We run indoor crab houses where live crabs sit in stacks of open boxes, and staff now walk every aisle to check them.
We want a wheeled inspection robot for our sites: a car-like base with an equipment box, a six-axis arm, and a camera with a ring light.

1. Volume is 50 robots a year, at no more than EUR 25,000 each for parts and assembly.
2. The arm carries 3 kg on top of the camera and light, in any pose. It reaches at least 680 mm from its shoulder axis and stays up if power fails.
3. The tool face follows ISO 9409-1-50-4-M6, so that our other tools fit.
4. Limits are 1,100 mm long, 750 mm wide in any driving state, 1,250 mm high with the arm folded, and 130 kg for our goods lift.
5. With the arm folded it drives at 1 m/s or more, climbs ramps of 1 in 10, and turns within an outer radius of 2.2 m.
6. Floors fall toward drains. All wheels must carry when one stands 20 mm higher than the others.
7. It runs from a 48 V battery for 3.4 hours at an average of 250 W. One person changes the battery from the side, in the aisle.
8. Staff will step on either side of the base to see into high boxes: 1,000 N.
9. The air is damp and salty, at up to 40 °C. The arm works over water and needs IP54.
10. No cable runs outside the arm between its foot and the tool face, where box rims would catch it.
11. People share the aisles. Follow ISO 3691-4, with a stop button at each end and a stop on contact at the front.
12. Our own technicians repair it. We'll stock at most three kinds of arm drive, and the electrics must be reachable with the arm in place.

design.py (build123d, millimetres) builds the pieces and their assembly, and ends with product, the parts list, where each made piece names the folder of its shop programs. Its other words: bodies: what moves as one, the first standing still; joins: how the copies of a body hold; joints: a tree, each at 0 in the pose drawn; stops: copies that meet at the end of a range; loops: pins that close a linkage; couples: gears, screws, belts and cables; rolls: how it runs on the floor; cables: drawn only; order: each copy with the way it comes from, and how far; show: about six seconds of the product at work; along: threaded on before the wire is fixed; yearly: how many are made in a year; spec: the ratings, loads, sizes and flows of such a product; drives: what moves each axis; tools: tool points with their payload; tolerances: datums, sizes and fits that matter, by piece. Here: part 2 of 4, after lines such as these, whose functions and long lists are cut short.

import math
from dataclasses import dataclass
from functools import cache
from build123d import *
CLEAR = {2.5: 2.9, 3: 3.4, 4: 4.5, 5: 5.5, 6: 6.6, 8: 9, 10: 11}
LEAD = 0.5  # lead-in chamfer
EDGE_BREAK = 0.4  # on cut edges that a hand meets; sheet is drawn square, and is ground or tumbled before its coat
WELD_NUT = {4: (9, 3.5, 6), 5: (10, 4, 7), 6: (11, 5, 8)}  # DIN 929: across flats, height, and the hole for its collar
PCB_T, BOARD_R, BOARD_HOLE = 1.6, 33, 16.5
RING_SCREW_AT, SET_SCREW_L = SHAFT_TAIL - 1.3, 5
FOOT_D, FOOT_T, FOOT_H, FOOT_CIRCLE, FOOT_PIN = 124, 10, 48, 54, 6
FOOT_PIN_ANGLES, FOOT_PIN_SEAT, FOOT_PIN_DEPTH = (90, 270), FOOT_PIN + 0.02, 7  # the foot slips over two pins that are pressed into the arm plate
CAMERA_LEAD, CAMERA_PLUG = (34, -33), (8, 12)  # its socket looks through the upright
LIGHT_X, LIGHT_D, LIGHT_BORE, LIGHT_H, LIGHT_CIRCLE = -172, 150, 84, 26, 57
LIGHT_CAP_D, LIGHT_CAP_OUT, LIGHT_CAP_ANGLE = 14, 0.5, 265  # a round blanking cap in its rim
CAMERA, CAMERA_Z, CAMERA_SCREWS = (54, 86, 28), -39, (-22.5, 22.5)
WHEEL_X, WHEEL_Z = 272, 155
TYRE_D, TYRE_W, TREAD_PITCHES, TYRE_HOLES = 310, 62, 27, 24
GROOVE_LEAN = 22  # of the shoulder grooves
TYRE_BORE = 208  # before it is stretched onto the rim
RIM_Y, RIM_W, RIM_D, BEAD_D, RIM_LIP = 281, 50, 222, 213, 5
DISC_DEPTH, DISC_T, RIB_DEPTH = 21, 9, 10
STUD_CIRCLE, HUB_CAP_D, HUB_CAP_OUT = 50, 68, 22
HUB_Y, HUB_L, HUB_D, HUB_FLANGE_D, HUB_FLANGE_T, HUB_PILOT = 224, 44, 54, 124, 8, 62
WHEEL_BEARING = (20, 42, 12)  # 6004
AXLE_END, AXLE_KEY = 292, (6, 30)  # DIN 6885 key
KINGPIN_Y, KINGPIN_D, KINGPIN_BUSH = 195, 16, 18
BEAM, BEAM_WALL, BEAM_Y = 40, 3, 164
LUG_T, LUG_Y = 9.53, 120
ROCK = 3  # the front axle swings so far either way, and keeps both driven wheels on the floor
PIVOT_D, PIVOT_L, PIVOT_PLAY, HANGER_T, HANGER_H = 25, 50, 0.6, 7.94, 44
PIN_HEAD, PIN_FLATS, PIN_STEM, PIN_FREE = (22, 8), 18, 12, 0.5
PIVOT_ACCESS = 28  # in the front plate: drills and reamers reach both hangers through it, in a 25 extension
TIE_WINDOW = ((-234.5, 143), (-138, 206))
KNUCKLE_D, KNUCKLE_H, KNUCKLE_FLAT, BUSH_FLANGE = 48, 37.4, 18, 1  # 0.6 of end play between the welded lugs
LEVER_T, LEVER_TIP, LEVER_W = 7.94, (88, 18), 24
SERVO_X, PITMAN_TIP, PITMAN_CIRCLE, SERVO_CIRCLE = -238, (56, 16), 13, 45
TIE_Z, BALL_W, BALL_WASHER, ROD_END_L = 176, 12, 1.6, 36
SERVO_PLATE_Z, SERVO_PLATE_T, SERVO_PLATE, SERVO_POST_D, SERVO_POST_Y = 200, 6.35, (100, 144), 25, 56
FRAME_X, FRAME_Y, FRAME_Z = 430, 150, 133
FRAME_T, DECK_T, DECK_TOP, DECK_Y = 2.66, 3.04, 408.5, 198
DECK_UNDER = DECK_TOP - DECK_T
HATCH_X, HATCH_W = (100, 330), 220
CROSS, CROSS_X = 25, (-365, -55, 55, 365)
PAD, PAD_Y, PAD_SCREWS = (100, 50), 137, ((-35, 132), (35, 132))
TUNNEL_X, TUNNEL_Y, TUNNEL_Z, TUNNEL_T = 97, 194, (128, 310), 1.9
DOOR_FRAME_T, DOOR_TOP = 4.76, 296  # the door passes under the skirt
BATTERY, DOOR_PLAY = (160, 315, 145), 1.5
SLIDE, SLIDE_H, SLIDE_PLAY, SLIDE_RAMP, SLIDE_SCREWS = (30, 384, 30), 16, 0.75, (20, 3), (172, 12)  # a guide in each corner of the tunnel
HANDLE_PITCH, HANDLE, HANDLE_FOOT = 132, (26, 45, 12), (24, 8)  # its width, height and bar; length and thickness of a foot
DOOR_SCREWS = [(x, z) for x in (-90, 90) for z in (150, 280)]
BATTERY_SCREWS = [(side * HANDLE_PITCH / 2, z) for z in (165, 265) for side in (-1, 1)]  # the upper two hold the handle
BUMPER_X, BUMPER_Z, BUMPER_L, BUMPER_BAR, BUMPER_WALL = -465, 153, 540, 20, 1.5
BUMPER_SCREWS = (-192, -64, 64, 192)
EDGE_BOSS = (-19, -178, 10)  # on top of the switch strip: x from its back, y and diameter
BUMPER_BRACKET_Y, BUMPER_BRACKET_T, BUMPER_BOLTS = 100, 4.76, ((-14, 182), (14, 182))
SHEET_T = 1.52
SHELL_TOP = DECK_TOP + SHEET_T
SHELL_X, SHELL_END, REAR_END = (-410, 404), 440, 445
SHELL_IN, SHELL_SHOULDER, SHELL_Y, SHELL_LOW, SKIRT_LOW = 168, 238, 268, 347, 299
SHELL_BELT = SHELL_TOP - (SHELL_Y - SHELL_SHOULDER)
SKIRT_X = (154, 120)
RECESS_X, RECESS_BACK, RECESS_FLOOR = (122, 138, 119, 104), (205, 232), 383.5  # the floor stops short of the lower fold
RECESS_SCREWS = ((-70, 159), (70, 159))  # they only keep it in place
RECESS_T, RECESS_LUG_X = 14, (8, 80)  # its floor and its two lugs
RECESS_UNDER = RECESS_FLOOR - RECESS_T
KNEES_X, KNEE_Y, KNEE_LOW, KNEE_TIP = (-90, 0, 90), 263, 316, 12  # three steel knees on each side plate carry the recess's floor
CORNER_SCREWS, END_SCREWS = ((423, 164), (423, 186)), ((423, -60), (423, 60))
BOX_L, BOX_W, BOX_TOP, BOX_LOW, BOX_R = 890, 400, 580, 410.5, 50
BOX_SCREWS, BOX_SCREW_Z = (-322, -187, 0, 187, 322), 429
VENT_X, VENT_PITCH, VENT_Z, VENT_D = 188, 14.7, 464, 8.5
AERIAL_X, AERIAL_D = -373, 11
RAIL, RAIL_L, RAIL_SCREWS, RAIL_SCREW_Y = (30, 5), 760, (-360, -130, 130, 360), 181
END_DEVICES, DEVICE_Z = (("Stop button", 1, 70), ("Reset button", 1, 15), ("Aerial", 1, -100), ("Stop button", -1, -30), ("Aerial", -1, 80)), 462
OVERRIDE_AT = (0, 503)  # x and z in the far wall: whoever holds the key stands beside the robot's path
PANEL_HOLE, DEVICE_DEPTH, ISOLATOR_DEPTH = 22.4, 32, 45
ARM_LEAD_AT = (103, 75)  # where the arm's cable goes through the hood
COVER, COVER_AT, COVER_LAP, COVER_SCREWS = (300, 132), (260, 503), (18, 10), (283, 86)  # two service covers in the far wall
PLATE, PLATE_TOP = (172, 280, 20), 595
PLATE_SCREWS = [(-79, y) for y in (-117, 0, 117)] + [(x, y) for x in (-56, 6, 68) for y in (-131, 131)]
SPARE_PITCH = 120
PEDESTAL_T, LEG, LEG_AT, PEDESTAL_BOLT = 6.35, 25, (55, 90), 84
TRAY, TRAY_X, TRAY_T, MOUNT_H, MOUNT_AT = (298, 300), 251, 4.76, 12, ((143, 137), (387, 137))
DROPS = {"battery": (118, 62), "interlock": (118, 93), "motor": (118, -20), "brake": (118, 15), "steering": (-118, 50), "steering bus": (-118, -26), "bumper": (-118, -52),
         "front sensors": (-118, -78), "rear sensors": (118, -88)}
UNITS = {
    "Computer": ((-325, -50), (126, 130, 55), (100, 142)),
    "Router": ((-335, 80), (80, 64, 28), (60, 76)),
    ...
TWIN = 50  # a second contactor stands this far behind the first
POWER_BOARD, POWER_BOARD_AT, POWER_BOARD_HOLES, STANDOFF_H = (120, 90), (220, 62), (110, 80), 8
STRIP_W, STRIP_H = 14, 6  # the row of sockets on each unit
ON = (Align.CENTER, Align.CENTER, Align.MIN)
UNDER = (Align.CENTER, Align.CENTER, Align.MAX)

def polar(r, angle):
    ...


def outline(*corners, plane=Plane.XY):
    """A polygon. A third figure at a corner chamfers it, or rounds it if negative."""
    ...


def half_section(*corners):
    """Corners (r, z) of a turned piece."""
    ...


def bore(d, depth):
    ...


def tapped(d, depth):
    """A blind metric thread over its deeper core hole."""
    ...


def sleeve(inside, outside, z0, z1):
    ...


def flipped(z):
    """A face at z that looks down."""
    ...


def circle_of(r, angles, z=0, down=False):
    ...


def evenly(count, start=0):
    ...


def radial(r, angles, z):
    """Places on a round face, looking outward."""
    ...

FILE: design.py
def make_button():
    """M10 x 0.75, with a sunk bezel."""
    with BuildPart() as part:
        revolve(half_section((0, -17), (4, -17), (4, -13), (5, -13), (5, -1.5), (6.3, -0.2), (6.3, 0.3), (4.6, 0.6), (4.6, 0.2), (4.2, 0.2), (4.2, 0.9, 0.3), (0, 0.9)))
    return part.part


def make_ring_light():
    r, inner = LIGHT_D / 2, LIGHT_BORE / 2
    with BuildPart() as part:
        revolve(half_section((inner, 0, 1), (r, 0, 1), (r, -LIGHT_H, 1), (r - 3, -LIGHT_H), (r - 3, 3 - LIGHT_H), (inner + 3, 10 - LIGHT_H), (inner + 3, 7 - LIGHT_H), (inner, 7 - LIGHT_H)))
        with Locations(*circle_of(LIGHT_CIRCLE, (90, 180, 270))):
            bore(3, 8)
        with Locations(*radial(r + LIGHT_CAP_OUT, [LIGHT_CAP_ANGLE], -LIGHT_H / 2)):
            Cylinder(LIGHT_CAP_D / 2, 2, align=UNDER)
    return part.part


def make_camera():
    """Its back is at x = 0, and it looks down."""
    with BuildPart() as part:
        Box(*CAMERA, align=(Align.MAX, Align.CENTER, Align.CENTER))
        fillet(part.edges().filter_by(Axis.Z), 3)
        with Locations((14 - CAMERA[0], 0, -CAMERA[2] / 2)):
            Cylinder(13, 22, align=UNDER)
        with Locations(Location((0, CAMERA_LEAD[0], CAMERA_LEAD[1] - CAMERA_Z), (0, 90, 0))):
            Cylinder(CAMERA_PLUG[0] / 2, CAMERA_PLUG[1], align=ON)
        with Locations(*[Location((0, y, 0), (0, 90, 0)) for y in CAMERA_SCREWS]):
            bore(4, 8)
    return part.part


# ---------------------------------------------------------------- Wheels: z runs outward from the rim's face

HUB_FACE = -DISC_DEPTH - DISC_T
HUB_IN = HUB_Y - RIM_Y
HUB_OUT = HUB_IN + HUB_L
STUD_ANGLES = evenly(4, 45)
SPOKE_ANGLE, WEB_R, ARCH_R, RIM_INSIDE, DRAFT = 24, 65, 72, 102, 2


def rib(points, width):
    """A flat bar along points."""
    with BuildSketch() as sketch:
        for a, b in zip(points, points[1:]):
            with Locations(Location(((a[0] + b[0]) / 2, (a[1] + b[1]) / 2), math.degrees(math.atan2(b[1] - a[1], b[0] - a[0])))):
                SlotCenterToCenter(math.dist(a, b), width)
    return sketch.sketch


@cache
def rim_spider():
    """The dished disc as cast: four wide spokes, each with a forked rib and an arch that meets the barrel."""
    lean = math.tan(math.radians(DRAFT))
    with BuildPart() as spoke:
        for side in (1, -1):
            for points, depth in (([(40, 0), polar(ARCH_R, side * 11)], RIB_DEPTH), ([polar(ARCH_R, side * SPOKE_ANGLE), polar(RIM_INSIDE + 2, side * (SPOKE_ANGLE - 4))], RIB_DEPTH - 5)):
                loft([Pos(0, 0, -depth) * rib(points, 5), Pos(0, 0, -DISC_DEPTH - 1) * rib(points, 5 + 2 * lean * (DISC_DEPTH + 1 - depth))])
        arch = half_section((ARCH_R - 2.5, -RIB_DEPTH), (ARCH_R + 2.5, -RIB_DEPTH), (ARCH_R + 3, -DISC_DEPTH - 1), (ARCH_R - 3, -DISC_DEPTH - 1))
        revolve(Rot(0, 0, -SPOKE_ANGLE) * arch, revolution_arc=2 * SPOKE_ANGLE)
        plate = outline((WEB_R - 15, -34), (RIM_INSIDE + 1, -42), (RIM_INSIDE + 1, 42), (WEB_R - 15, 34), plane=Plane.XY.offset(HUB_FACE))
        extrude(plate, DISC_T, taper=DRAFT)
    with BuildPart() as part:
        revolve(half_section((0, HUB_FACE), (WEB_R + 0.5, HUB_FACE), (WEB_R, -DISC_DEPTH), (0, -DISC_DEPTH)))
        with PolarLocations(0, 4):
            add(spoke.part)
        Cylinder(RIM_INSIDE + 3, 3 * RIM_W, mode=Mode.INTERSECT)
    return part.part


def make_rim():
    r, bead = RIM_D / 2, BEAD_D / 2
    with BuildPart() as part:
        revolve(half_section((RIM_INSIDE + 1, 0), (r, 0, 1), (r, -RIM_LIP), (bead, -RIM_LIP), (bead, RIM_LIP - RIM_W), (r, RIM_LIP - RIM_W),
                             (r, -RIM_W, 1), (RIM_INSIDE + 0.7, -RIM_W), (RIM_INSIDE, HUB_FACE)))
        add(rim_spider())
        revolve(half_section((0, HUB_FACE), (HUB_CAP_D / 2 + 2.5, HUB_FACE), (HUB_CAP_D / 2 + 2.5, HUB_FACE + 2), (HUB_CAP_D / 2, HUB_FACE + 2), (HUB_CAP_D / 2, 0), (0, 0)),
                mode=Mode.SUBTRACT)
        with Locations(*circle_of(STUD_CIRCLE, STUD_ANGLES, -DISC_DEPTH)):
            bore(CLEAR[10], DISC_T)
    return part.part


def make_tyre():
    """Airless, with two zigzag grooves, slanted shoulder grooves and a ring of holes in each side; its middle is at z = 0."""
    r, side, seat, lip = TYRE_D / 2, TYRE_W / 2, TYRE_BORE / 2, RIM_W / 2 - RIM_LIP
    half = [(seat, lip), (RIM_D / 2 + 0.5, lip), (RIM_D / 2 + 0.5, side - 5), (122, side), (138, side), (r - 4, side - 12), (r - 0.7, side - 21)]
    step = 360 / TREAD_PITCHES
    with BuildPart() as part:
        revolve(half_section(*half[:4], (*half[4], -12), (*half[5], -14), half[6], (r, 0), *[(x, -z) for x, z in half[6:]], (half[5][0], -half[5][1], -14),
                             (half[4][0], -half[4][1], -12), *[(x, -z) for x, z in half[3::-1]]))
        run, lean = r * math.tan(math.radians(step / 2)), math.tan(math.radians(GROOVE_LEAN))
        grooves = []
        for way in (1, -1):
            zigzag = outline(*[(y, way * (z + edge)) for edge, order in ((-1, 1), (1, -1)) for y, z in ((-run, 5), (0, 13), (run, 5))[::order]], plane=Plane.YZ.offset(r - 4.5))
            grooves += [Rot(0, 0, a) * Solid.extrude(zigzag.face(), (8, 0, 0)) for a in evenly(TREAD_PITCHES)]
            shoulder = Face(Wire.make_polygon([(x, way * (z - side / 2) * lean, way * z)
                                               for x, z in ((r, side / 2), (r - 4.5, side / 2), (138, side - 3), (134, side + 1), (r, side + 1))]))
            grooves += [Rot(0, 0, a) * Solid.extrude(shoulder, (0, 1.8, 0)) for a in evenly(2 * TREAD_PITCHES, step / 4)]
            grooves += [Solid.make_cylinder(8, side, Plane((*polar(125, a), way * 4), z_dir=(0, 0, way))) for a in evenly(TYRE_HOLES)]
        add(part.part.cut(*grooves), mode=Mode.REPLACE, clean=False)
    return part.part


FLUTES, FLUTE_D, FLUTE_CIRCLE = 10, 9.525, 29


def make_hub_cap():
    """Pushed through the rim from behind; it centres the wheel on the hub."""
    r, lip = (HUB_CAP_D - 0.1) / 2, HUB_CAP_D / 2 + 2
    with BuildPart() as part:
        revolve(half_section((HUB_PILOT / 2, HUB_FACE, LEAD), (lip, HUB_FACE), (lip, HUB_FACE + 2), (r, HUB_FACE + 2), (r, -6, 1), (31, -6), (31, 3, 1), (29, 3),
                             (21.5, HUB_CAP_OUT, 1), (0, HUB_CAP_OUT), (0, HUB_CAP_OUT - 3), (18, HUB_CAP_OUT - 3), (18, -9), (HUB_PILOT / 2, -9)))
        with Locations(*circle_of(FLUTE_CIRCLE, evenly(FLUTES), HUB_CAP_OUT)):
            bore(FLUTE_D, HUB_CAP_OUT - 4.5)
    return part.part


def hub(*inside):
    """A wheel hub round the given bore."""
    r, pilot, flange = HUB_D / 2, (HUB_PILOT - 0.1) / 2, HUB_FLANGE_D / 2
    with BuildPart() as part:
        revolve(half_section((r, HUB_IN, 1), (r, HUB_FACE - HUB_FLANGE_T, -2), (flange, HUB_FACE - HUB_FLANGE_T, LEAD), (flange, HUB_FACE, LEAD), (pilot, HUB_FACE),
                             (pilot, HUB_FACE + 8, 1), (r, HUB_FACE + 8), (r, HUB_OUT, 1), *inside))
        with Locations(*circle_of(STUD_CIRCLE, STUD_ANGLES, HUB_FACE)):
            bore(10, HUB_FLANGE_T)
    return part.part


def make_front_hub():
    seat, width = (WHEEL_BEARING[1] - 0.015) / 2, WHEEL_BEARING[2]  # M7: the outer rings turn
    return hub((seat, HUB_OUT, LEAD), (seat, HUB_OUT - width), (seat - 2.5, HUB_OUT - width), (seat - 2.5, HUB_IN + width), (seat, HUB_IN + width), (seat, HUB_IN, LEAD))


def make_rear_hub():
    r = WHEEL_BEARING[0] / 2
    with BuildPart() as part:
        add(hub((r, HUB_OUT, LEAD), (r, HUB_IN, LEAD)))
        with Locations((0, 0, HUB_IN)):
            Box(r + 2.8, AXLE_KEY[0], HUB_L, align=(Align.MIN, Align.CENTER, Align.MIN), mode=Mode.SUBTRACT)
    return part.part


def make_hub_spacer():
    """Between the inner rings."""
    return sleeve(21, 25, 0, HUB_L - 2 * WHEEL_BEARING[2])


# ---------------------------------------------------------------- Steering

THREAD_START = HUB_Y + HUB_L - 0.5
LEVER_Z, PITMAN_Z = TIE_Z - BALL_W / 2 - BALL_WASHER - LEVER_T, TIE_Z + BALL_W / 2 + BALL_WASHER
TIE_SPAN = (WHEEL_X + SERVO_X + PITMAN_TIP[0] - LEVER_TIP[0], KINGPIN_Y - LEVER_TIP[1] - PITMAN_TIP[1])
TIE_L = math.hypot(*TIE_SPAN)


RELIEF_D, RELIEF_W = 13, 4  # behind the stub's M16 thread
AXLE_SPACER_T = 3
JOURNAL_END = THREAD_START + AXLE_SPACER_T - KINGPIN_Y  # the stub's journal runs on into the spacer


def knuckle_section():
    r, journal, shoulder, thread, end = KNUCKLE_D / 2, (WHEEL_BEARING[0] - 0.01) / 2, HUB_Y - KINGPIN_Y, JOURNAL_END, AXLE_END - KINGPIN_Y
    return half_section((0, -17), (r, -17, 2), (r, shoulder - 4, 1), (13, shoulder - 4), (13, shoulder), (journal, shoulder), (journal, thread, LEAD), (8, thread), (8, end, 1.5), (0, end))


def make_knuckle():
    """z runs out along the stub axle from the kingpin, which lies along y."""
    thread, end = JOURNAL_END, AXLE_END - KINGPIN_Y
    with BuildPart() as part:
        revolve(knuckle_section())
        add(sleeve(RELIEF_D, KNUCKLE_D, thread, thread + RELIEF_W), mode=Mode.SUBTRACT)
        with Locations((KNUCKLE_FLAT, 0, 0)):
            Box(2 * KNUCKLE_D, KNUCKLE_H, 4 * end, align=(Align.MAX, Align.CENTER, Align.CENTER), mode=Mode.INTERSECT)
        Cylinder(KINGPIN_BUSH / 2, KNUCKLE_D, rotation=(90, 0, 0), mode=Mode.SUBTRACT)
    return part.part


def make_steering_lever():
    """From the kingpin; it leans inward, so that the inner wheel turns further."""
    x, y = LEVER_TIP
    with BuildPart() as part:
        with BuildSketch():
            add(outline((KNUCKLE_FLAT, -12), (KNUCKLE_FLAT, 16), (KNUCKLE_FLAT + 20, 16), (x + 4, 11.3 - y), (x - 4, -11.3 - y), (KNUCKLE_FLAT + 20, -16)))
            with Locations((x, -y)):
                Circle(LEVER_W / 2 + 0.5)
                Circle(4, mode=Mode.SUBTRACT)
        extrude(amount=LEVER_T)
    return part.part


def make_pitman_arm():
    x, y = PITMAN_TIP
    with BuildPart() as part:
        extrude(outline((-21, -21, -18), (x + 12, -y - 13, -12), (x + 12, y + 13, -12), (-21, 21, -18)), LEVER_T)
        with Locations((x, y, LEVER_T), (x, -y, LEVER_T)):
            bore(8, LEVER_T)
        with Locations(*circle_of(PITMAN_CIRCLE, evenly(4, 45), LEVER_T)):
            bore(CLEAR[5], LEVER_T)
    return part.part


def make_tie_rod():
    """M8 at both ends, from the middle."""
    body, end = TIE_L / 2 - ROD_END_L - 7, TIE_L / 2 - ROD_END_L + 13
    with BuildPart() as part:
        revolve(half_section((0, -end), (4, -end, 0.9), (4, -body), (5.5, -body, LEAD), (5.5, body, LEAD), (4, body), (4, end, 0.9), (0, end)))
    return part.part


PIVOT_GAP = PIVOT_L + 2 * BUSH_FLANGE + PIVOT_PLAY  # between the hangers
STEM_L = 19.5  # beyond the plate: washer, lock nut and a thread to spare


def shoulder_pin(plate, gap):
    """Passes one plate and the gap; its nut draws the shoulder tight against the second plate, so that it can't turn and can't pinch the bushes."""
    (head, height), r, stem, shoulder = PIN_HEAD, (KINGPIN_D - 0.05) / 2, PIN_STEM / 2, -PIN_FREE - plate - gap
    end = shoulder - plate - STEM_L
    with BuildPart() as part:
        revolve(half_section((0, height), (head / 2, height, 1), (head / 2, 0), (r, 0), (r, shoulder, 0.3), (stem, shoulder), (stem, end, 1.3), (0, end)))
        Box(PIN_FLATS, head, -2 * end, mode=Mode.INTERSECT)  # flats for a spanner
    return part.part


def make_kingpin():
    return shoulder_pin(LUG_T, BEAM)


def make_pivot_pin():
    return shoulder_pin(HANGER_T, PIVOT_GAP)


def square_tube(side, wall, length):
    with BuildPart() as part:
        with BuildSketch():
            RectangleRounded(side, side, 1.5 * wall)
            RectangleRounded(side - 2 * wall, side - 2 * wall, wall / 2, mode=Mode.SUBTRACT)
        extrude(amount=length / 2, both=True)
    return part.part


def make_axle_beam():
    with BuildPart() as part:
        add(square_tube(BEAM, BEAM_WALL, 2 * BEAM_Y))
        Cylinder(PIVOT_D / 2, BEAM, rotation=(0, 90, 0), mode=Mode.SUBTRACT)
    return part.part


def make_pivot_boss():
    """Welded through the beam, and then reamed for its two bushes."""
    with BuildPart() as part:
        r, end = (PIVOT_D - 0.2) / 2, PIVOT_L / 2
        revolve(half_section((KINGPIN_BUSH / 2, -end), (r, -end, LEAD), (r, end, LEAD), (KINGPIN_BUSH / 2, end)))
    return part.part


def kingpin_lug(hole):
    with BuildPart() as part:
        side = BEAM / 2 - 4
        extrude(outline((-side, LUG_Y - KINGPIN_Y), (side, LUG_Y - KINGPIN_Y), (side, 17, -15), (-side, 17, -15)), LUG_T)
        Hole(hole / 2)
    return part.part


def make_kingpin_lug():
    return kingpin_lug(KINGPIN_D)


def make_lower_lug():
    return kingpin_lug(PIN_STEM + 0.1)


FRAME_IN = FRAME_Y - FRAME_T


def hanger(hole):
    """Spans the frame and carries one end of the pivot pin; drawn in y and z, from the pin."""
    with BuildPart() as part:
        Box(2 * FRAME_IN, HANGER_H, HANGER_T, align=ON)
        Hole(hole / 2)
    return part.part


def make_front_hanger():
    return hanger(KINGPIN_D)


def make_rear_hanger():
    return hanger(PIN_STEM + 0.1)


SERVO_POST_H = SERVO_PLATE_Z - WHEEL_Z - BEAM / 2


def make_servo_post():
    with BuildPart() as part:
        Cylinder(SERVO_POST_D / 2, SERVO_POST_H, align=UNDER)
        Hole(4)
    return part.part


def make_servo_plate():
    """The servo rides on the axle, so that the axle's swing doesn't steer the wheels."""
    with BuildPart() as part:
        with BuildSketch():
            RectangleRounded(*SERVO_PLATE, 6)
        extrude(amount=SERVO_PLATE_T)
        Hole(24)
        with Locations(*circle_of(SERVO_CIRCLE, evenly(4, 45))):
            Hole(3)
        with Locations(*[(-WHEEL_X - SERVO_X, side * SERVO_POST_Y) for side in (-1, 1)]):
            Hole(CLEAR[8] / 2)
    return part.part


# ---------------------------------------------------------------- Frame

AXLE_TOP = WHEEL_Z + BEAM / 2  # the lugs and the rear axle's pads lie on this
ROCK_STOP = WHEEL_Z + (BEAM / 2 + LUG_T) / math.cos(math.radians(ROCK)) + FRAME_Y * math.tan(math.radians(ROCK))  # where an upper lug meets the side plate


def make_side_plate():
    """Drawn in x and z, with notches for both axles and the battery tunnel, and a window for the tie rod."""
    front, seat, side, ((x0, z0), (x1, z1)) = -WHEEL_X, AXLE_TOP + LUG_T, BEAM / 2 + 1.5, TIE_WINDOW
    with BuildPart() as part:
        extrude(outline((-FRAME_X, FRAME_Z), (front - side, FRAME_Z), (front - side, ROCK_STOP, -3), (front + side, ROCK_STOP, -3), (front + side, FRAME_Z),
                        (-TUNNEL_X, FRAME_Z), (-TUNNEL_X, TUNNEL_Z[1], -2 * TUNNEL_T), (TUNNEL_X, TUNNEL_Z[1], -2 * TUNNEL_T), (TUNNEL_X, FRAME_Z),
                        (WHEEL_X - PAD[0] / 2 - 0.3, FRAME_Z), (WHEEL_X - PAD[0] / 2 - 0.3, seat), (WHEEL_X + PAD[0] / 2 + 0.3, seat), (WHEEL_X + PAD[0] / 2 + 0.3, FRAME_Z),
                        (FRAME_X, FRAME_Z), (FRAME_X, DECK_UNDER), (-FRAME_X, DECK_UNDER)), FRAME_T)
        extrude(outline((x0, z0, -8), (x1, z0, -8), (x1, z1, -8), (x0, z1, -8)), FRAME_T, mode=Mode.SUBTRACT)
    return part.part


GLAND_AT, ISOLATOR_AT, CHARGE_AT, SENSORS_AT = (0, 182), (-70, 290), (70, 290), ((-100, 250), (100, 250))


def end_plate(*holes):
    """Drawn in y and z."""
    with BuildPart() as part:
        extrude(outline((-FRAME_Y, FRAME_Z), (FRAME_Y, FRAME_Z), (FRAME_Y, DECK_UNDER), (-FRAME_Y, DECK_UNDER)), FRAME_T)
        for d, places in holes:
            with Locations(*places):
                Hole(d / 2)
    return part.part


BUMPER_HOLES = [(side * BUMPER_BRACKET_Y + y, z) for side in (-1, 1) for y, z in BUMPER_BOLTS]


def make_front_plate():
    return end_plate((CLEAR[6], BUMPER_HOLES), (10, [GLAND_AT]), (PANEL_HOLE, SENSORS_AT), (PIVOT_ACCESS, [(0, WHEEL_Z)]))


def make_rear_plate():
    return end_plate((CLEAR[6], BUMPER_HOLES), (10, [GLAND_AT]), (PANEL_HOLE, [ISOLATOR_AT, CHARGE_AT, *SENSORS_AT]))


def make_recess_knee():
    """Drawn in y and z; it is welded into the corner of side plate and deck, and clears their seam."""
    with BuildPart() as part:
        extrude(outline((FRAME_Y, KNEE_LOW), (FRAME_Y + KNEE_TIP, KNEE_LOW), (KNEE_Y, RECESS_UNDER - KNEE_TIP, -3), (KNEE_Y, RECESS_UNDER, 1.5), (DECK_Y - 2, RECESS_UNDER, -8),
                        (DECK_Y - 2, DECK_UNDER), (FRAME_Y, DECK_UNDER, 6)), FRAME_T)
    return part.part


def four(points):
    """The points and their mirror images in x and y."""
    return sorted({(a * x, b * y) for x, y in points for a in (-1, 1) for b in (-1, 1)})


RAIL_HOLES = four([(x, RAIL_SCREW_Y) for x in RAIL_SCREWS])
MOUNT_HOLES = four(MOUNT_AT)
PEDESTAL_HOLES = four([(PEDESTAL_BOLT, LEG_AT[1])])
DECK_NUTS = ((6, PEDESTAL_HOLES), (5, RAIL_HOLES + MOUNT_HOLES), (4, four(END_SCREWS)))


def make_deck():
    """Two hatches lead to the steering and the rear axle."""
    with BuildPart() as part:
        with BuildSketch():
            RectangleRounded(2 * (FRAME_X + FRAME_T), 2 * DECK_Y, 3)
            with GridLocations(sum(HATCH_X), 0, 2, 1):
                RectangleRounded(HATCH_X[1] - HATCH_X[0], HATCH_W, 15, mode=Mode.SUBTRACT)
            for d, places in ((CLEAR[4], four(CORNER_SCREWS + RECESS_SCREWS)), *[(WELD_NUT[thread][2], places) for thread, places in DECK_NUTS]):
                with Locations(*places):
                    Circle(d / 2, mode=Mode.SUBTRACT)
        extrude(amount=DECK_T)
    return part.part


def make_cross_member():
    """Under the deck."""
    return square_tube(CROSS, 2, 2 * FRAME_IN)


def make_axle_pad():
    with BuildPart() as part:
        Box(*PAD, LUG_T, align=ON)
        fillet(part.edges().filter_by(Axis.Z), 3)
        with Locations(*[(x, y - PAD_Y) for x, y in PAD_SCREWS]):
            Hole(4)
    return part.part


TUNNEL_FLOOR, TUNNEL_SEAM = TUNNEL_Z[0] + TUNNEL_T, TUNNEL_Z[0] + 45
BATTERY_BACK = TUNNEL_Y + DOOR_FRAME_T
DOCK, DOCK_SCREWS, PLUG, PLUG_Z = (64, 24, 56), (-26, 26), (40, 12, 14), 165  # the battery plugs itself in as it slides home
DOCK_Y = BATTERY_BACK - BATTERY[1] - 2 - DOCK[1] / 2
POLES, POLE_D, POLE_IN = (-12, 0, 12), 6, 8  # its contact pins: plus, minus and charge
GROMMET_HOLE, TUNNEL_GROMMETS = 18, (-15, 15)
# The four guides, each from its corner of the tunnel
SLIDES_AT = [Location((side * (TUNNEL_X - TUNNEL_T), 0, z), turn) for side, z, turn in (
    (1, TUNNEL_FLOOR, (0, 0, 0)), (-1, TUNNEL_FLOOR, (0, 0, 180)), (1, TUNNEL_Z[1] - TUNNEL_T, (180, 0, 0)), (-1, TUNNEL_Z[1] - TUNNEL_T, (0, 180, 0)))]
SLIDE_THREADS = [Location((0, side * SLIDE_SCREWS[0], SLIDE_SCREWS[1]), (0, 90, 0)) for side in (-1, 1)]


def slide_screws(slides):
    """Their seats, on the outside of the tunnel's walls."""
    return [slide * thread * Pos(0, 0, TUNNEL_T) for slide in slides for thread in SLIDE_THREADS]


def channel(web):
    """Half of the battery tunnel, from its web at one height to the seam."""
    x, t = TUNNEL_X, TUNNEL_T
    inner = web + math.copysign(t, TUNNEL_SEAM - web)
    return outline((-x, TUNNEL_SEAM), (-x, web, -2 * t), (x, web, -2 * t), (x, TUNNEL_SEAM), (x - t, TUNNEL_SEAM), (x - t, inner, -t), (t - x, inner, -t), (t - x, TUNNEL_SEAM), plane=Plane.XZ)


def make_battery_tunnel():
    with BuildPart() as part:
        extrude(channel(TUNNEL_Z[1]), TUNNEL_Y, both=True)
        with Locations(*[(x, DOCK_Y, TUNNEL_Z[1]) for x in TUNNEL_GROMMETS]):
            bore(GROMMET_HOLE, TUNNEL_T)
        with Locations(*slide_screws(SLIDES_AT[2:])):
            bore(CLEAR[4], TUNNEL_T)
    return part.part


DOCK_HOLES = [(x, DOCK_Y) for x in DOCK_SCREWS]


def make_tunnel_floor():
    with BuildPart() as part:
        extrude(channel(TUNNEL_Z[0]), TUNNEL_Y, both=True)
        with Locations(*[Pos(x, y, TUNNEL_FLOOR) for x, y in DOCK_HOLES], *slide_screws(SLIDES_AT[:2])):
            bore(CLEAR[4], TUNNEL_T)
    return part.part

def tunnel_face(top=TUNNEL_Z[1]):
    return outline(*[(x * TUNNEL_X, z, -2 * TUNNEL_T) for x, z in ((-1, TUNNEL_Z[0]), (1, TUNNEL_Z[0]), (1, top), (-1, top))])


def make_tunnel_end():
    with BuildPart() as part:
        extrude(tunnel_face(), TUNNEL_T)
    return part.part


BATTERY_Z = TUNNEL_FLOOR + SLIDE_H


def make_door_frame():
    side, sill, top = BATTERY[0] / 2 + DOOR_PLAY, BATTERY_Z - DOOR_PLAY, BATTERY_Z + BATTERY[2] + DOOR_PLAY
    with BuildPart() as part:
        extrude(tunnel_face(), DOOR_FRAME_T)
        extrude(outline((-side, sill, -2), (side, sill, -2), (side, top, -2), (-side, top, -2)), DOOR_FRAME_T, mode=Mode.SUBTRACT)
        with Locations(*DOOR_SCREWS):
            Hole(2)
    return part.part


def make_battery_door():
    """The battery is screwed to it and slides out with it."""
    with BuildPart() as part:
        extrude(tunnel_face(DOOR_TOP), TUNNEL_T)
        with Locations(*DOOR_SCREWS):
            Hole(CLEAR[4] / 2)
        with Locations(*BATTERY_SCREWS):
            Hole(CLEAR[6] / 2)
    return part.part


SLIDE_LIP = TUNNEL_X - TUNNEL_T - BATTERY[0] / 2 - SLIDE_PLAY


def ramped(level, drop):
    """A guiding face along the slide, which falls away at both ends: (y, level) corners."""
    end = SLIDE[1] / 2
    return [(-end, level + drop), (SLIDE_RAMP[0] - end, level), (end - SLIDE_RAMP[0], level), (end, level + drop)]


def make_battery_slide():
    """Takes a corner of the pack from the door frame to the socket; the tunnel's corner is its y axis."""
    width, length, height = SLIDE
    with BuildPart() as part:
        extrude(outline((0, 0, 1.2), (0, height), (-width, height), (-width, 0), plane=Plane.XZ), length / 2, both=True)
        lip = [(x, y) for y, x in ramped(-SLIDE_LIP, SLIDE_RAMP[1])]
        extrude(outline(*lip, (-width, length / 2), (-width, -length / 2), plane=Plane.XY.offset(SLIDE_H)), height, mode=Mode.SUBTRACT)
        extrude(outline(*ramped(SLIDE_H, -SLIDE_RAMP[1]), (length / 2, height), (-length / 2, height), plane=Plane.YZ.offset(-SLIDE_LIP)), -width, mode=Mode.SUBTRACT)
        with Locations(*SLIDE_THREADS):
            tapped(4, 12)
    return part.part


def make_bumper_bar():
    with BuildPart() as part:
        add(square_tube(BUMPER_BAR, BUMPER_WALL, BUMPER_L))
        with Locations(*[Location((BUMPER_BAR / 2, 0, y), (0, 90, 0)) for y in BUMPER_SCREWS]):
            bore(CLEAR[5], BUMPER_BAR)
            bore(8.2, BUMPER_WALL)  # for the sleeves
    return part.part


def make_bumper_bracket():
    back, seat, t, tip = -FRAME_X - FRAME_T, BUMPER_Z - BUMPER_BAR / 2, BUMPER_BRACKET_T, BUMPER_X - BUMPER_BAR / 2 + 3
    with BuildPart() as part:
        extrude(outline((back, 194), (back, seat - t, -2 * t), (tip, seat - t), (tip, seat), (back - t, seat, -t), (back - t, 194), plane=Plane.XZ), 25, both=True)
        with Locations(*[Location((back, y, z), (0, 90, 0)) for y, z in BUMPER_BOLTS]):
            bore(CLEAR[6], t)
    return part.part


# ---------------------------------------------------------------- Shell: drawn for the side toward -y

FACET = math.tan(math.radians(22.5))  # how far a 45 degree fold's inner corner lies in, for each mm of thickness


def shell_line(inset, low):
    """The shell's section (y, z), inset from its outer face."""
    return [(FACET * inset - SHELL_SHOULDER, SHELL_TOP - inset), (inset - SHELL_Y, SHELL_BELT - FACET * inset), (inset - SHELL_Y, low)]


def make_left_shell():
    t, (back, shoulder, lip, _) = SHEET_T, RECESS_X
    outer, inner = shell_line(0, SKIRT_LOW), shell_line(t, SKIRT_LOW)
    facet = Plane((0, -SHELL_SHOULDER, SHELL_TOP), x_dir=(1, 0, 0), z_dir=(0, -1, 1))
    slope = (SHELL_TOP - RECESS_FLOOR) * math.sqrt(2)
    with BuildPart() as part:
        extrude(outline((-SHELL_IN, SHELL_TOP), (*outer[0], -2 * t), (*outer[1], -2 * t), outer[2], inner[2], (*inner[1], -t), (*inner[0], -t), (-SHELL_IN, DECK_TOP),
                        plane=Plane.YZ.offset(SHELL_X[0])), SHELL_X[1] - SHELL_X[0])
        for way in (-1, 1):
            arch = outline((way * SKIRT_X[0], SHELL_LOW), (way * SKIRT_X[1], SKIRT_LOW), (way * SHELL_END, SKIRT_LOW), (way * SHELL_END, SHELL_LOW), plane=Plane.XZ)
            extrude(arch, SHELL_Y, mode=Mode.SUBTRACT)
        # The recess's window runs through the upper fold, square to each face.
        windows = ((Plane.XY.offset(SHELL_TOP), [(back, -RECESS_BACK[0]), (shoulder, 4.5 - SHELL_SHOULDER), (shoulder, -2 - SHELL_SHOULDER)]),
                   (facet, [(shoulder, 2), (shoulder, -4.5), (lip, -slope)]))
        for plane, half in windows:
            extrude(outline(*half, *[(-x, y) for x, y in half[::-1]], plane=plane), 3 * t, both=True, mode=Mode.SUBTRACT)
        with Locations(*[(x, -RAIL_SCREW_Y, SHELL_TOP) for x in RAIL_SCREWS]):
            bore(CLEAR[5], t)
    return part.part


def make_right_shell():
    with BuildPart() as part:
        mirror(make_left_shell(), Plane.XZ)
    return part.part


def recess():
    """A faceted pocket under the shell's window, with two lugs under the deck. Its floor lies on the frame's knees."""
    (back, shoulder, lip, floor), (y_back, y_floor) = RECESS_X, RECESS_BACK
    under = shell_line(SHEET_T + 0.3, RECESS_UNDER)
    corners = [(back, -y_back, SHELL_TOP), (shoulder, -SHELL_SHOULDER, SHELL_TOP), (lip, RECESS_FLOOR - SHELL_TOP - SHELL_SHOULDER, RECESS_FLOOR), (floor, -y_floor, RECESS_FLOOR)]
    with BuildPart() as part:
        extrude(outline((-DECK_Y - 2, under[0][1]), (*under[0], -2), (*under[1], -2), under[2], (-DECK_Y - 2, RECESS_UNDER, 18), plane=Plane.YZ), shoulder + 3, both=True)
        for way in (-1, 1):
            x0, x1 = [way * x for x in RECESS_LUG_X]
            extrude(outline((x0, -FRAME_Y - 2), (x1, -FRAME_Y - 2), (x1, -DECK_Y - 12), (x0, -DECK_Y - 12), plane=Plane.XY.offset(DECK_UNDER)), -RECESS_T)
        ConvexPolyhedron([(way * x, y, z) for x, y, z in corners for way in (-1, 1)], mode=Mode.SUBTRACT)
        with Locations(*[(x, -y, DECK_UNDER) for x, y in RECESS_SCREWS]):
            bore(3.3, 12)
    return part.part


RECESS_TURN = Rot(0, 45, 0)  # it lies along the printer's diagonal


def make_recess():
    with BuildPart() as part:
        add(RECESS_TURN * recess())
    return part.part


def corner(start, end, bevel):
    """A black corner between x = start and end, with a lug under the deck."""
    way, inner = math.copysign(1, end), -BOX_W / 2 - 0.3
    lug = sorted((start, way * (FRAME_X + 2)))
    with BuildPart() as part:
        extrude(outline((inner, SHELL_TOP), *shell_line(0, SHELL_LOW), (inner, SHELL_LOW), plane=Plane.YZ.offset(start)), end - start)
        if bevel:
            ConvexPolyhedron([(end, -BOX_W / 2 - 6, SHELL_TOP), (end - way * bevel, -SHELL_SHOULDER, SHELL_TOP), (end, -SHELL_SHOULDER, SHELL_TOP),
                              (end, -SHELL_SHOULDER - 3, SHELL_TOP - 3)], mode=Mode.SUBTRACT)
        extrude(outline((lug[0], inner), (lug[1], inner), (lug[1], -FRAME_Y - 6), (lug[0], -FRAME_Y - 6), plane=Plane.XY.offset(DECK_UNDER)), -16)
        with Locations(*[(way * x, -y, DECK_UNDER) for x, y in CORNER_SCREWS]):
            bore(3.3, 12)
    return part.part


def make_front_left_corner():
    return corner(SHELL_X[0] - 0.3, -SHELL_END, 0)


def make_rear_left_corner():
    return corner(SHELL_X[1] + 0.3, REAR_END, 18)


def make_front_right_corner():
    with BuildPart() as part:
        mirror(make_front_left_corner(), Plane.XZ)
    return part.part


def make_rear_right_corner():
    with BuildPart() as part:
        mirror(make_rear_left_corner(), Plane.XZ)
    return part.part


def make_end_shell():
    """Closes the shell between two corners."""
    t, lap = SHEET_T, 414
    with BuildPart() as part:
        extrude(outline((lap, SHELL_TOP), (SHELL_END, SHELL_TOP, -2 * t), (SHELL_END, SHELL_LOW), (SHELL_END - t, SHELL_LOW), (SHELL_END - t, DECK_TOP, -t), (lap, DECK_TOP),
                        plane=Plane.XZ), BOX_W / 2, both=True)
        with Locations(*[(x, y, SHELL_TOP) for x, y in four(CORNER_SCREWS + END_SCREWS) if x > 0]):
            bore(CLEAR[4], t)
    return part.part


# ---------------------------------------------------------------- Equipment box


def box_section(inset):
    x, top = BOX_L / 2 - inset, BOX_TOP - inset
    return outline((-x, BOX_LOW), (x, BOX_LOW), (x, top, inset - BOX_R), (-x, top, inset - BOX_R))


def end_face(side, y):
    return Location((side * BOX_L / 2, y, DEVICE_Z), (0, side * 90, 0))


def make_hood():
    with BuildPart() as part:
        extrude(Plane.XZ * box_section(0), BOX_W / 2, both=True)
        extrude(Plane.XZ * box_section(SHEET_T), BOX_W / 2, both=True, mode=Mode.SUBTRACT)
        with BuildSketch(Plane.XY.offset(BOX_TOP)):
            RectangleRounded(PLATE[0] + 3, PLATE[1] + 3, 2)
            with Locations((AERIAL_X, 0)):
                Circle(AERIAL_D / 2)
            with Locations(ARM_LEAD_AT):
                Circle(GROMMET_HOLE / 2)
        extrude(amount=-SHEET_T, mode=Mode.SUBTRACT)
        with Locations(*[end_face(side, y) for _, side, y in END_DEVICES]):
            bore(PANEL_HOLE, SHEET_T)
    return part.part


def make_box_wall():
    with BuildPart() as part:
        extrude(box_section(SHEET_T), SHEET_T)
        with Locations(*[(x, BOX_SCREW_Z) for x in BOX_SCREWS]):
            Hole(CLEAR[4] / 2)
        with Locations(*[(way * (VENT_X + k * VENT_PITCH), VENT_Z) for way in (-1, 1) for k in range(4)]):
            Hole(VENT_D / 2)
    return part.part


COVER_MIDDLES = [(way * COVER_AT[0], COVER_AT[1]) for way in (-1, 1)]


def make_service_wall():
    """Fuses, plugs and units are reached through its two windows, with the arm in place."""
    with BuildPart() as part:
        add(make_box_wall())
        with BuildSketch():
            with Locations(*COVER_MIDDLES):
                RectangleRounded(COVER[0] - 2 * COVER_LAP[0], COVER[1] - 2 * COVER_LAP[1], 8)
                with GridLocations(*COVER_SCREWS, 2, 2):
                    Circle(WELD_NUT[4][2] / 2)
            with Locations(OVERRIDE_AT):
                Circle(PANEL_HOLE / 2)
        extrude(amount=SHEET_T, mode=Mode.SUBTRACT)
    return part.part


def make_service_cover():
    """With four vent holes."""
    with BuildPart() as part:
        with BuildSketch():
            RectangleRounded(*COVER, 8)
            with GridLocations(*COVER_SCREWS, 2, 2):
                Circle(CLEAR[4] / 2, mode=Mode.SUBTRACT)
            with Locations((0, VENT_Z - COVER_AT[1])), GridLocations(VENT_PITCH, 0, 4, 1):
                Circle(VENT_D / 2, mode=Mode.SUBTRACT)
        extrude(amount=SHEET_T)
    return part.part


RAIL_Y = BOX_W / 2 - SHEET_T - 0.05


def make_box_rail():
    """An angle whose corner lies on the x axis; it clamps the shell and takes the box's screws."""
    side, t = RAIL
    with BuildPart() as part:
        extrude(outline((0, 0), (side, 0), (side, t), (t, t), (t, side), (0, side), plane=Plane.YZ), RAIL_L / 2, both=True)
        with Locations(*[(x, RAIL_Y - RAIL_SCREW_Y, t) for x in RAIL_SCREWS]):
            bore(CLEAR[6], t)  # wide, so that the rail can be set against the box's wall
        with Locations(*[Location((x, 0, BOX_SCREW_Z - SHELL_TOP), (90, 0, 0)) for x in BOX_SCREWS]):
            bore(4, t)
    return part.part


PLATE_UNDER = PLATE_TOP - PLATE[2]
LEG_L = PLATE_UNDER - DECK_TOP - 2 * PEDESTAL_T
PLATE_SINK = 5.5


def make_arm_plate():
    with BuildPart() as part:
        Box(*PLATE, align=UNDER)
        chamfer(part.edges().filter_by(Axis.Z), 1.5)
        with Locations(*PLATE_SCREWS):
            bore(9.525, PLATE_SINK)
            bore(CLEAR[5], PLATE[2])
        with GridLocations(SPARE_PITCH, SPARE_PITCH, 2, 2):
            bore(8, PLATE[2])
        chamfer(part.edges().group_by(Axis.Z)[-1], EDGE_BREAK)
        with Locations(*circle_of(FOOT_CIRCLE, evenly(4, 45))):
            bore(6, PLATE[2])
        with Locations(*circle_of(FOOT_CIRCLE, FOOT_PIN_ANGLES)):
            bore(FOOT_PIN, 10)
    return part.part


def make_pedestal_top():
    with BuildPart() as part:
        with BuildSketch():
            RectangleRounded(*PLATE[:2], 3)
            RectangleRounded(130, 140, 15, mode=Mode.SUBTRACT)
            with Locations(*PLATE_SCREWS):
                Circle(2.5, mode=Mode.SUBTRACT)
        extrude(amount=PEDESTAL_T)
    return part.part


def make_pedestal_leg():
    return square_tube(LEG, 2, LEG_L)


def make_pedestal_sole():
    with BuildPart() as part:
        with BuildSketch():
            RectangleRounded(2 * PEDESTAL_BOLT + 22, 40, 4)
            with GridLocations(2 * PEDESTAL_BOLT, 0, 2, 1):
                Circle(CLEAR[6] / 2, mode=Mode.SUBTRACT)
        extrude(amount=PEDESTAL_T)
    return part.part


def grid(middle, pitch):
    return [(middle[0] + x, middle[1] + y) for x, y in four([(pitch[0] / 2, pitch[1] / 2)])]


UNITS_AT = [*[(name, middle) for name, (middle, _, _) in UNITS.items()], ("Contactor", (UNITS["Contactor"][0][0] + TWIN, UNITS["Contactor"][0][1]))]
UNIT_SCREWS = [corner for name, middle in UNITS_AT for corner in grid(middle, UNITS[name][2])[::3]]  # two opposite corners hold a unit


def tray(way):
    with BuildPart() as part:
        with BuildSketch():
            with Locations((way * TRAY_X, 0)):
                RectangleRounded(*TRAY, 6)
            holes = ((CLEAR[5], MOUNT_HOLES), (GROMMET_HOLE, DROPS.values()), (4, UNIT_SCREWS), (3, grid(POWER_BOARD_AT, POWER_BOARD_HOLES)))
            for d, (x, y) in ((d, p) for d, places in holes for p in places if p[0] * way > 0):
                with Locations((x, y)):
                    Circle(d / 2, mode=Mode.SUBTRACT)
        extrude(amount=TRAY_T)
    return part.part


def make_front_tray():
    return tray(-1)


def make_rear_tray():
    return tray(1)


def make_power_board():
    """Fuses and terminals for every branch."""
    with BuildPart() as part:
        with BuildSketch():
            RectangleRounded(*POWER_BOARD, 3)
            with GridLocations(*POWER_BOARD_HOLES, 2, 2):
                Circle(1.6, mode=Mode.SUBTRACT)
        extrude(amount=PCB_T)
    return part.part


# ---------------------------------------------------------------- Base: bought pieces


def make_safety_edge():
    """A ribbed rubber switch strip on its rail, with end caps; its back is at x = 0."""
    with BuildPart() as part:
        extrude(outline((0, -13), (0, 13), (-11, 13), (-11, 11), (-13, 11), (-13, 14), (-24, 14), (-24, 12.5), (-26, 12.5), (-26, 14), (-43, 11, -9), (-43, -11, -9),
                        (-26, -14), (-13, -14), (-13, -11), (-11, -11), (-11, -13), plane=Plane.XZ), BUMPER_L / 2 - 12, both=True)
        for way in (-1, 1):
            extrude(outline((0, -14, -2), (0, 14, -2), (-26, 15), (-44, 12, -10), (-44, -12, -10), (-26, -15), plane=Plane.XZ.offset(way * (BUMPER_L / 2 - 13))), way * 15)
        with Locations((*EDGE_BOSS[:2], 12)):
            Cylinder(EDGE_BOSS[2] / 2, 5, align=ON)
        with Locations(*[Location((0, y, 0), (0, 90, 0)) for y in BUMPER_SCREWS]):
            bore(5, 12)
    return part.part


MOTOR_AT, AXLE_TUBE_END = (-15, 88), 214


def make_transaxle():
    """Differential, reduction gear, motor, brake and encoder, from the middle of the axle."""
    with BuildPart() as part:
        Cylinder(19, 2 * AXLE_TUBE_END, rotation=(90, 0, 0))
        with BuildSketch(Plane.XZ.offset(40)):
            Circle(55)
            with Locations(MOTOR_AT):
                Circle(50)
            add(outline(*[polar(54, a) for a in (10, 190)], *[(MOTOR_AT[0] + x, MOTOR_AT[1] + z) for x, z in (polar(49, 190), polar(49, 10))]))
        extrude(amount=58)
        revolve(half_section((0, -40), (46, -40), (46, 0), (49, 0), (49, 68, 3), (38, 68), (38, 100, 4), (0, 100)).moved(Location((MOTOR_AT[0], 0, MOTOR_AT[1]), (-90, 0, 0))),
                Axis((MOTOR_AT[0], 0, MOTOR_AT[1]), (0, 1, 0)))
        with Locations(Location((MOTOR_AT[0], 90, MOTOR_AT[1]), (0, 125, 0))):  # the brake's hand release, drawn at rest
            Cylinder(4, 135, align=ON)
            with Locations((0, 0, 135)):
                Sphere(10)
        for way in (-1, 1):
            with Locations((0, way * PAD_SCREWS[0][1], BEAM / 2)):
                Box(PAD[0] - 6, 28, 12, align=UNDER)
                with Locations(*[(x, 0) for x, _ in PAD_SCREWS]):
                    bore(CLEAR[8], 12)
            with Locations(Location((0, way * AXLE_TUBE_END, 0), (-90 * way, 0, 0))):
                Cylinder(25, 18, align=UNDER)
                bore(25.1, 70)
    return part.part


KEY_AT = HUB_IN + HUB_L / 2


def make_half_shaft():
    """The transaxle's output, in the wheel's coordinates."""
    r, start, thread, end = (WHEEL_BEARING[0] - 0.03) / 2, AXLE_TUBE_END - 69.9 - RIM_Y, THREAD_START - RIM_Y, AXLE_END - RIM_Y
    with BuildPart() as part:
        revolve(half_section((0, start), (12.5, start), (12.5, HUB_IN), (r, HUB_IN), (r, thread, LEAD), (8, thread), (8, end, 1.5), (0, end)))
        add(make_axle_key(), mode=Mode.SUBTRACT)
    return part.part


def make_axle_key():
    with BuildPart() as part:
        with BuildSketch(Plane.YZ.offset(WHEEL_BEARING[0] / 2 - 3.5)):
            with Locations((0, KEY_AT)):
                SlotOverall(AXLE_KEY[1], AXLE_KEY[0], rotation=90)
        extrude(amount=AXLE_KEY[0])
    return part.part


SERVO_Z, SERVO_H = SERVO_PLATE_Z + SERVO_PLATE_T, 95
SERVO_TOP = SERVO_Z + SERVO_H


def make_servo():
    """A geared servo with its driver; its flange stands on z = 0."""
    with BuildPart() as part:
        with BuildSketch():
            RectangleRounded(80, 80, 8)
        extrude(amount=6)
        revolve(half_section((0, -4), (23.9, -4, LEAD), (23.9, 0), (36, 0), (36, 40, 2), (31, 40), (31, SERVO_H, 3), (0, SERVO_H)))
        with Locations(*circle_of(SERVO_CIRCLE, evenly(4, 45), 6)):
            bore(CLEAR[6], 6)
        with Locations(flipped(-4)):
            bore(40.1, 16.1)
    return part.part


SERVO_DROP = PITMAN_Z + LEVER_T - SERVO_Z


def make_servo_output():
    with BuildPart() as part:
        revolve(half_section((0, SERVO_DROP), (20, SERVO_DROP, LEAD), (20, 12), (0, 12)))
        with Locations(*circle_of(PITMAN_CIRCLE, evenly(4, 45), SERVO_DROP, down=True)):
            bore(5, 11)
    return part.part


def make_rod_end():
    """ISO 12240-4 K, M8 female; its shank points along +x."""
    with BuildPart() as part:
        Cylinder(12, 9)
        with Locations(Location((ROD_END_L, 0, 0), (0, 90, 0))):
            Cylinder(6.25, ROD_END_L - 11, align=UNDER)
            Cylinder(8, 5, align=UNDER)
            bore(8, 17)
        Sphere(8, mode=Mode.SUBTRACT)
    return part.part


def make_rod_ball():
    with BuildPart() as part:
        Sphere(7.95)
        Box(20, 20, BALL_W, mode=Mode.INTERSECT)
        Hole(4.05)
    return part.part


def make_kingpin_bush():
    """Flanged, its flange on z = 0."""
    r = (KINGPIN_BUSH + 0.05) / 2
    with BuildPart() as part:
        revolve(half_section((KINGPIN_D / 2, BUSH_FLANGE), (12, BUSH_FLANGE), (12, 0), (r, 0), (r, BUSH_FLANGE - 12, 0.3), (KINGPIN_D / 2, BUSH_FLANGE - 12)))
    return part.part


def make_battery():
    """Its door end lies at y = 0."""
    with BuildPart() as part:
        Box(*BATTERY, align=(Align.CENTER, Align.MAX, Align.MIN))
        fillet(part.edges().filter_by(Axis.Y), 5)
        with Locations((0, -BATTERY[1], PLUG_Z - BATTERY_Z)):
            Box(*PLUG, align=(Align.CENTER, Align.MAX, Align.CENTER))
        with Locations(*[Location((x, -BATTERY[1] - PLUG[1], PLUG_Z - BATTERY_Z), (90, 0, 0)) for x in POLES]):
            bore(POLE_D, POLE_IN + 2)
        with Locations(*[Location((x, 0, z - BATTERY_Z), (-90, 0, 0)) for x, z in BATTERY_SCREWS]):
            bore(6, 12)
    return part.part


def make_handle():
    """A bridge handle; its feet stand on z = 0."""
    (width, height, bar), (foot, seat) = HANDLE, HANDLE_FOOT
    outer, inner = (HANDLE_PITCH + foot) / 2, (HANDLE_PITCH - foot) / 2
    with BuildPart() as part:
        extrude(outline((-outer, 0), (-outer, height, -20), (outer, height, -20), (outer, 0), (inner, 0), (inner, height - bar, -8), (-inner, height - bar, -8), (-inner, 0),
                        plane=Plane.XZ), width / 2, both=True)
        with Locations(*[(side * HANDLE_PITCH / 2, 0, height) for side in (-1, 1)]):
            bore(11, height - seat)
            bore(CLEAR[6], height)
    return part.part


def make_dock():
    """The battery's socket; its contacts float, and its mouth has a lead-in."""
    with BuildPart() as part:
        Box(*DOCK, align=ON)
        mouth = Plane.XZ.offset(-DOCK[1] / 2) * Pos(0, PLUG_Z - TUNNEL_FLOOR)
        with BuildSketch(mouth):
            Rectangle(PLUG[0] + 4, PLUG[2] + 4)
        extrude(amount=PLUG[1], taper=6, mode=Mode.SUBTRACT)
        for x in POLES:
            add(Pos(x, 0) * make_pole(), mode=Mode.SUBTRACT)
        with Locations(*[Pos(x, 0) * flipped(0) for x in DOCK_SCREWS]):
            bore(4, 12)
    return part.part


def make_pole():
    """A contact pin of the battery's socket, with its tab up to the cable."""
    root, z = -8, PLUG_Z - TUNNEL_FLOOR
    with BuildPart() as part:
        with Locations(Location((0, root, z), (-90, 0, 0))):
            Cylinder(POLE_D / 2, DOCK[1] / 2 + 2 - PLUG[1] + POLE_IN - root, align=ON)
        with Locations((0, root, z - 4)):
            Box(8, 2, DOCK[2] - z + 4, align=ON)
    return part.part


def make_unit(name, fins=0):
    """An electrical unit on its mounting flange, with a row of sockets on top."""
    middle, (length, width, height), pitch = UNITS[name]
    with BuildPart() as part:
        Box(length, pitch[1] + 10, 2, align=ON)
        Box(length, width, height, align=ON)
        if fins:
            with Locations((0, 0, height)), GridLocations(0, width / (fins + 1), 1, fins):
                Box(length, width / (fins + 1) - 3, 8, align=UNDER, mode=Mode.SUBTRACT)
        with Locations((-math.copysign(length / 2 - STRIP_W / 2, middle[0]), 0, height + STRIP_H)):
            Box(STRIP_W, 0.8 * width, STRIP_H + 8, align=UNDER)
        with GridLocations(*pitch, 2, 2):
            Hole(CLEAR[4] / 2)
    return part.part


def panel_device(t, knob, depth):
    """A device for a 22 mm hole in a panel of thickness t, whose face is z = 0."""
    with BuildPart() as part:
        revolve(half_section((0, -t - depth), (10.5, -t - depth, 1), (10.5, -t - 10), (11, -t - 10), (11, 0), (14.5, 0), (14.5, 5, 1), *knob))
    return part.part


def make_stop_button():
    return panel_device(SHEET_T, [(9, 5), (9, 16), (20, 18), (20, 26, -5), (0, 29)], DEVICE_DEPTH)


def make_reset_button():
    return panel_device(SHEET_T, [(11, 5), (11, 8, 1), (0, 8)], DEVICE_DEPTH)


def make_override_key():
    with BuildPart() as part:
        add(panel_device(SHEET_T, [(10, 5), (10, 10, 1), (0, 10)], DEVICE_DEPTH))
        Box(18, 2.5, 24, align=ON)
    return part.part


def make_aerial():
    """A low puck on a hollow stud."""
    with BuildPart() as part:
        add(panel_device(SHEET_T, [(0, 5)], DEVICE_DEPTH))
        revolve(half_section((0, 0), (24, 0), (24, 15, -7), (0, 15)))
    return part.part


def make_range_sensor():
    return panel_device(FRAME_T, [(10, 5), (8, 3), (0, 3)], DEVICE_DEPTH)


def make_isolator():
    with BuildPart() as part:
        add(panel_device(FRAME_T, [(0, 5)], ISOLATOR_DEPTH))
        Box(8, 28, 16, align=ON)
    return part.part


def make_charge_socket():
    return panel_device(FRAME_T, [(12, 5), (12, 12, 1), (0, 12)], 25)


def make_panel_nut():
    """M22 x 1."""
    return nut(22, 27, 5)


def make_grommet(hole, t, cable):
    with BuildPart() as part:
        r, lip = hole / 2, 0.54 * hole
        revolve(half_section((cable / 2, 1.5), (r + 1.5, 1.5, LEAD), (r + 1.5, 0), (r, 0), (r, -t), (lip, -t), (lip, -t - 1.5, LEAD), (cable / 2, -t - 1.5)))
    return part.part


def make_rubber_mount():
    """M5 stud below, M5 thread above."""
    with BuildPart() as part:
        Cylinder(9, MOUNT_H, align=ON)
        Cylinder(2.5, 8, align=UNDER)
        with Locations((0, 0, MOUNT_H)):
            bore(5, 7)
    return part.part


def make_standoff():
    """M3 male and female."""
    with BuildPart() as part:
        with BuildSketch():
            RegularPolygon(2.5, 6, major_radius=False)
        extrude(amount=STANDOFF_H)
        Cylinder(1.5, 4.5, align=UNDER)
        with Locations((0, 0, STANDOFF_H)):
            bore(3, 6)
    return part.part


# ---------------------------------------------------------------- Standard parts


def socket_screw(d, length):
    """ISO 4762."""
    head, key = {3: (5.5, 2.5), 4: (7, 3), 5: (8.5, 4), 6: (10, 5), 8: (13, 6)}[d]
    with BuildPart() as part:
        revolve(half_section((0, -length), (d / 2, -length, 0.12 * d), (d / 2, 0), (head / 2, 0), (head / 2, d, 0.1 * d), (0, d)))
        key_socket(key, d, 0.55 * d)
    return part.part


def button_screw(d, length):
    """ISO 7380."""
    head, key = {3: (5.7, 2), 4: (7.6, 2.5), 5: (9.5, 3), 6: (10.5, 4), 10: (17.5, 6)}[d]
    with BuildPart() as part:
        revolve(half_section((0, -length), (d / 2, -length, 0.12 * d), (d / 2, 0), (head / 2, 0), (head / 2, 0.08 * d), (0.45 * head, 0.22 * d), (0.33 * head, 0.42 * d),
                             (0.62 * key, 0.55 * d), (0, 0.55 * d)))
        key_socket(key, 0.55 * d, 0.33 * d)
    return part.part


def sunk_screw(d, length):
    """ISO 10642."""
    head, key = 2.24 * d, {2.5: 1.5, 3: 2}[d]
    with BuildPart() as part:
        revolve(half_section((0, -length), (d / 2, -length, 0.1 * d), (d / 2, (d - head) / 2), (head / 2, 0), (0, 0)))
        key_socket(key, 0, 0.43 * d)
    return part.part


def set_screw():
    """ISO 4026 M2 x 5."""
    with BuildPart() as part:
        revolve(half_section((0, -SET_SCREW_L), (1, -SET_SCREW_L, 0.24), (1, 0), (0, 0)))
        key_socket(0.9, 0, 1.5)
    return part.part


def hex_bolt(d, length, across, height):
    """ISO 4017."""
    with BuildPart() as part:
        extrude(outline(*[polar(across / math.sqrt(3), a) for a in evenly(6)]), height)
        Cylinder(d / 2, length, align=UNDER)
    return part.part


def tapping_screw(d, length):
    with BuildPart() as part:
        revolve(half_section((0, -length), (0.1 * d, -length), (d / 2, 0.8 * d - length), (d / 2, 0), (0.95 * d, 0), (0.95 * d, 0.8 * d, 0.3 * d), (0, 0.8 * d)))
    return part.part


def key_socket(key, z, depth):
    extrude(outline(*[polar(key / math.sqrt(3), a) for a in evenly(6)], plane=Plane.XY.offset(z)), -depth, mode=Mode.SUBTRACT)


def nut(d, across, height, collar=0, flange=0):
    """A hexagon nut, with a locking collar above or a flange below."""
    with BuildPart() as part:
        extrude(outline(*[polar(across / math.sqrt(3), a) for a in evenly(6)]), height)
        edge, corner = min(0.1 * d, 0.25 * height), across / math.sqrt(3) + 0.1
        revolve(half_section((0, 0), (across / 2, 0), (corner, edge), (corner, height - edge), (across / 2, height), (0, height)), mode=Mode.INTERSECT)
        if collar:
            revolve(half_section((0, height), (0.47 * across, height), (0.4 * across, height + collar), (0, height + collar)))
        if flange:
            revolve(half_section((0, 0), (flange / 2, 0), (flange / 2, 1.5), (across / 2, 3), (0, 3)))
        Hole(d / 2)
    return part.part


def weld_nut(d):
    """DIN 929; its collar stands in the sheet's hole, under z = 0."""
    across, height, hole = WELD_NUT[d]
    with BuildPart() as part:
        add(nut(d, across, height))
        add(sleeve(d, hole - 0.1, -0.7, 0))
    return part.part


def dowel(d, length):
    with BuildPart() as part:
        edge = min(LEAD, 0.1 * d)
        revolve(half_section((0, 0), (d / 2, 0, edge), (d / 2, length, edge), (0, length)))
    return part.part


def inner_ring(bearing, shoulder):
    with BuildPart() as part:
        revolve(half_section((bearing[0] / 2, 0, 0.3), (shoulder / 2, 0), (shoulder / 2, bearing[2]), (bearing[0] / 2, bearing[2], 0.3)))
    return part.part


def outer_ring(bearing, shoulder):
    with BuildPart() as part:
        revolve(half_section((shoulder / 2 + 0.05, 0), (bearing[1] / 2, 0, 0.3), (bearing[1] / 2, bearing[2], 0.3), (shoulder / 2 + 0.05, bearing[2])))
    return part.part


# ---------------------------------------------------------------- Where each copy goes, what holds it, and in which order

PLACES, BODIES = {}, {"frame": []}
JOINS, JOINTS, COUPLES, DRIVES, LOOPS, STOPS, CABLES, ARM_JOINTS, CLOSING = [], [], [], [], [], [], [], [], []
UP, DOWN = (0, 0, 1), (0, 0, -1)


def put(piece, place, body="frame"):
    """Places a copy and gives its name."""
    PLACES.setdefault(piece, []).append(place)
    name = f"{piece}-{len(PLACES[piece])}"
    BODIES.setdefault(body, []).append(name)
    return name


def point(place, *xyz):
    return [round(v, 3) for v in (place * Pos(*xyz)).position]


def way(place, *xyz):
    return [round(v, 6) for v in (place * Pos(*xyz)).position - place.position]


def frame_at(origin, x, z):
    return Location(Plane(tuple(origin), x_dir=tuple(x), z_dir=tuple(z)))


def step(names, source, travel=150):
    return {"put": [names] if isinstance(names, str) else list(names), "from": list(source), "travel": travel}


def group(name, steps, source, travel=200):
    """Builds pieces up aside, and puts them in as one."""
    return [{"group": name, "steps": steps}, step("@" + name, source, travel)]
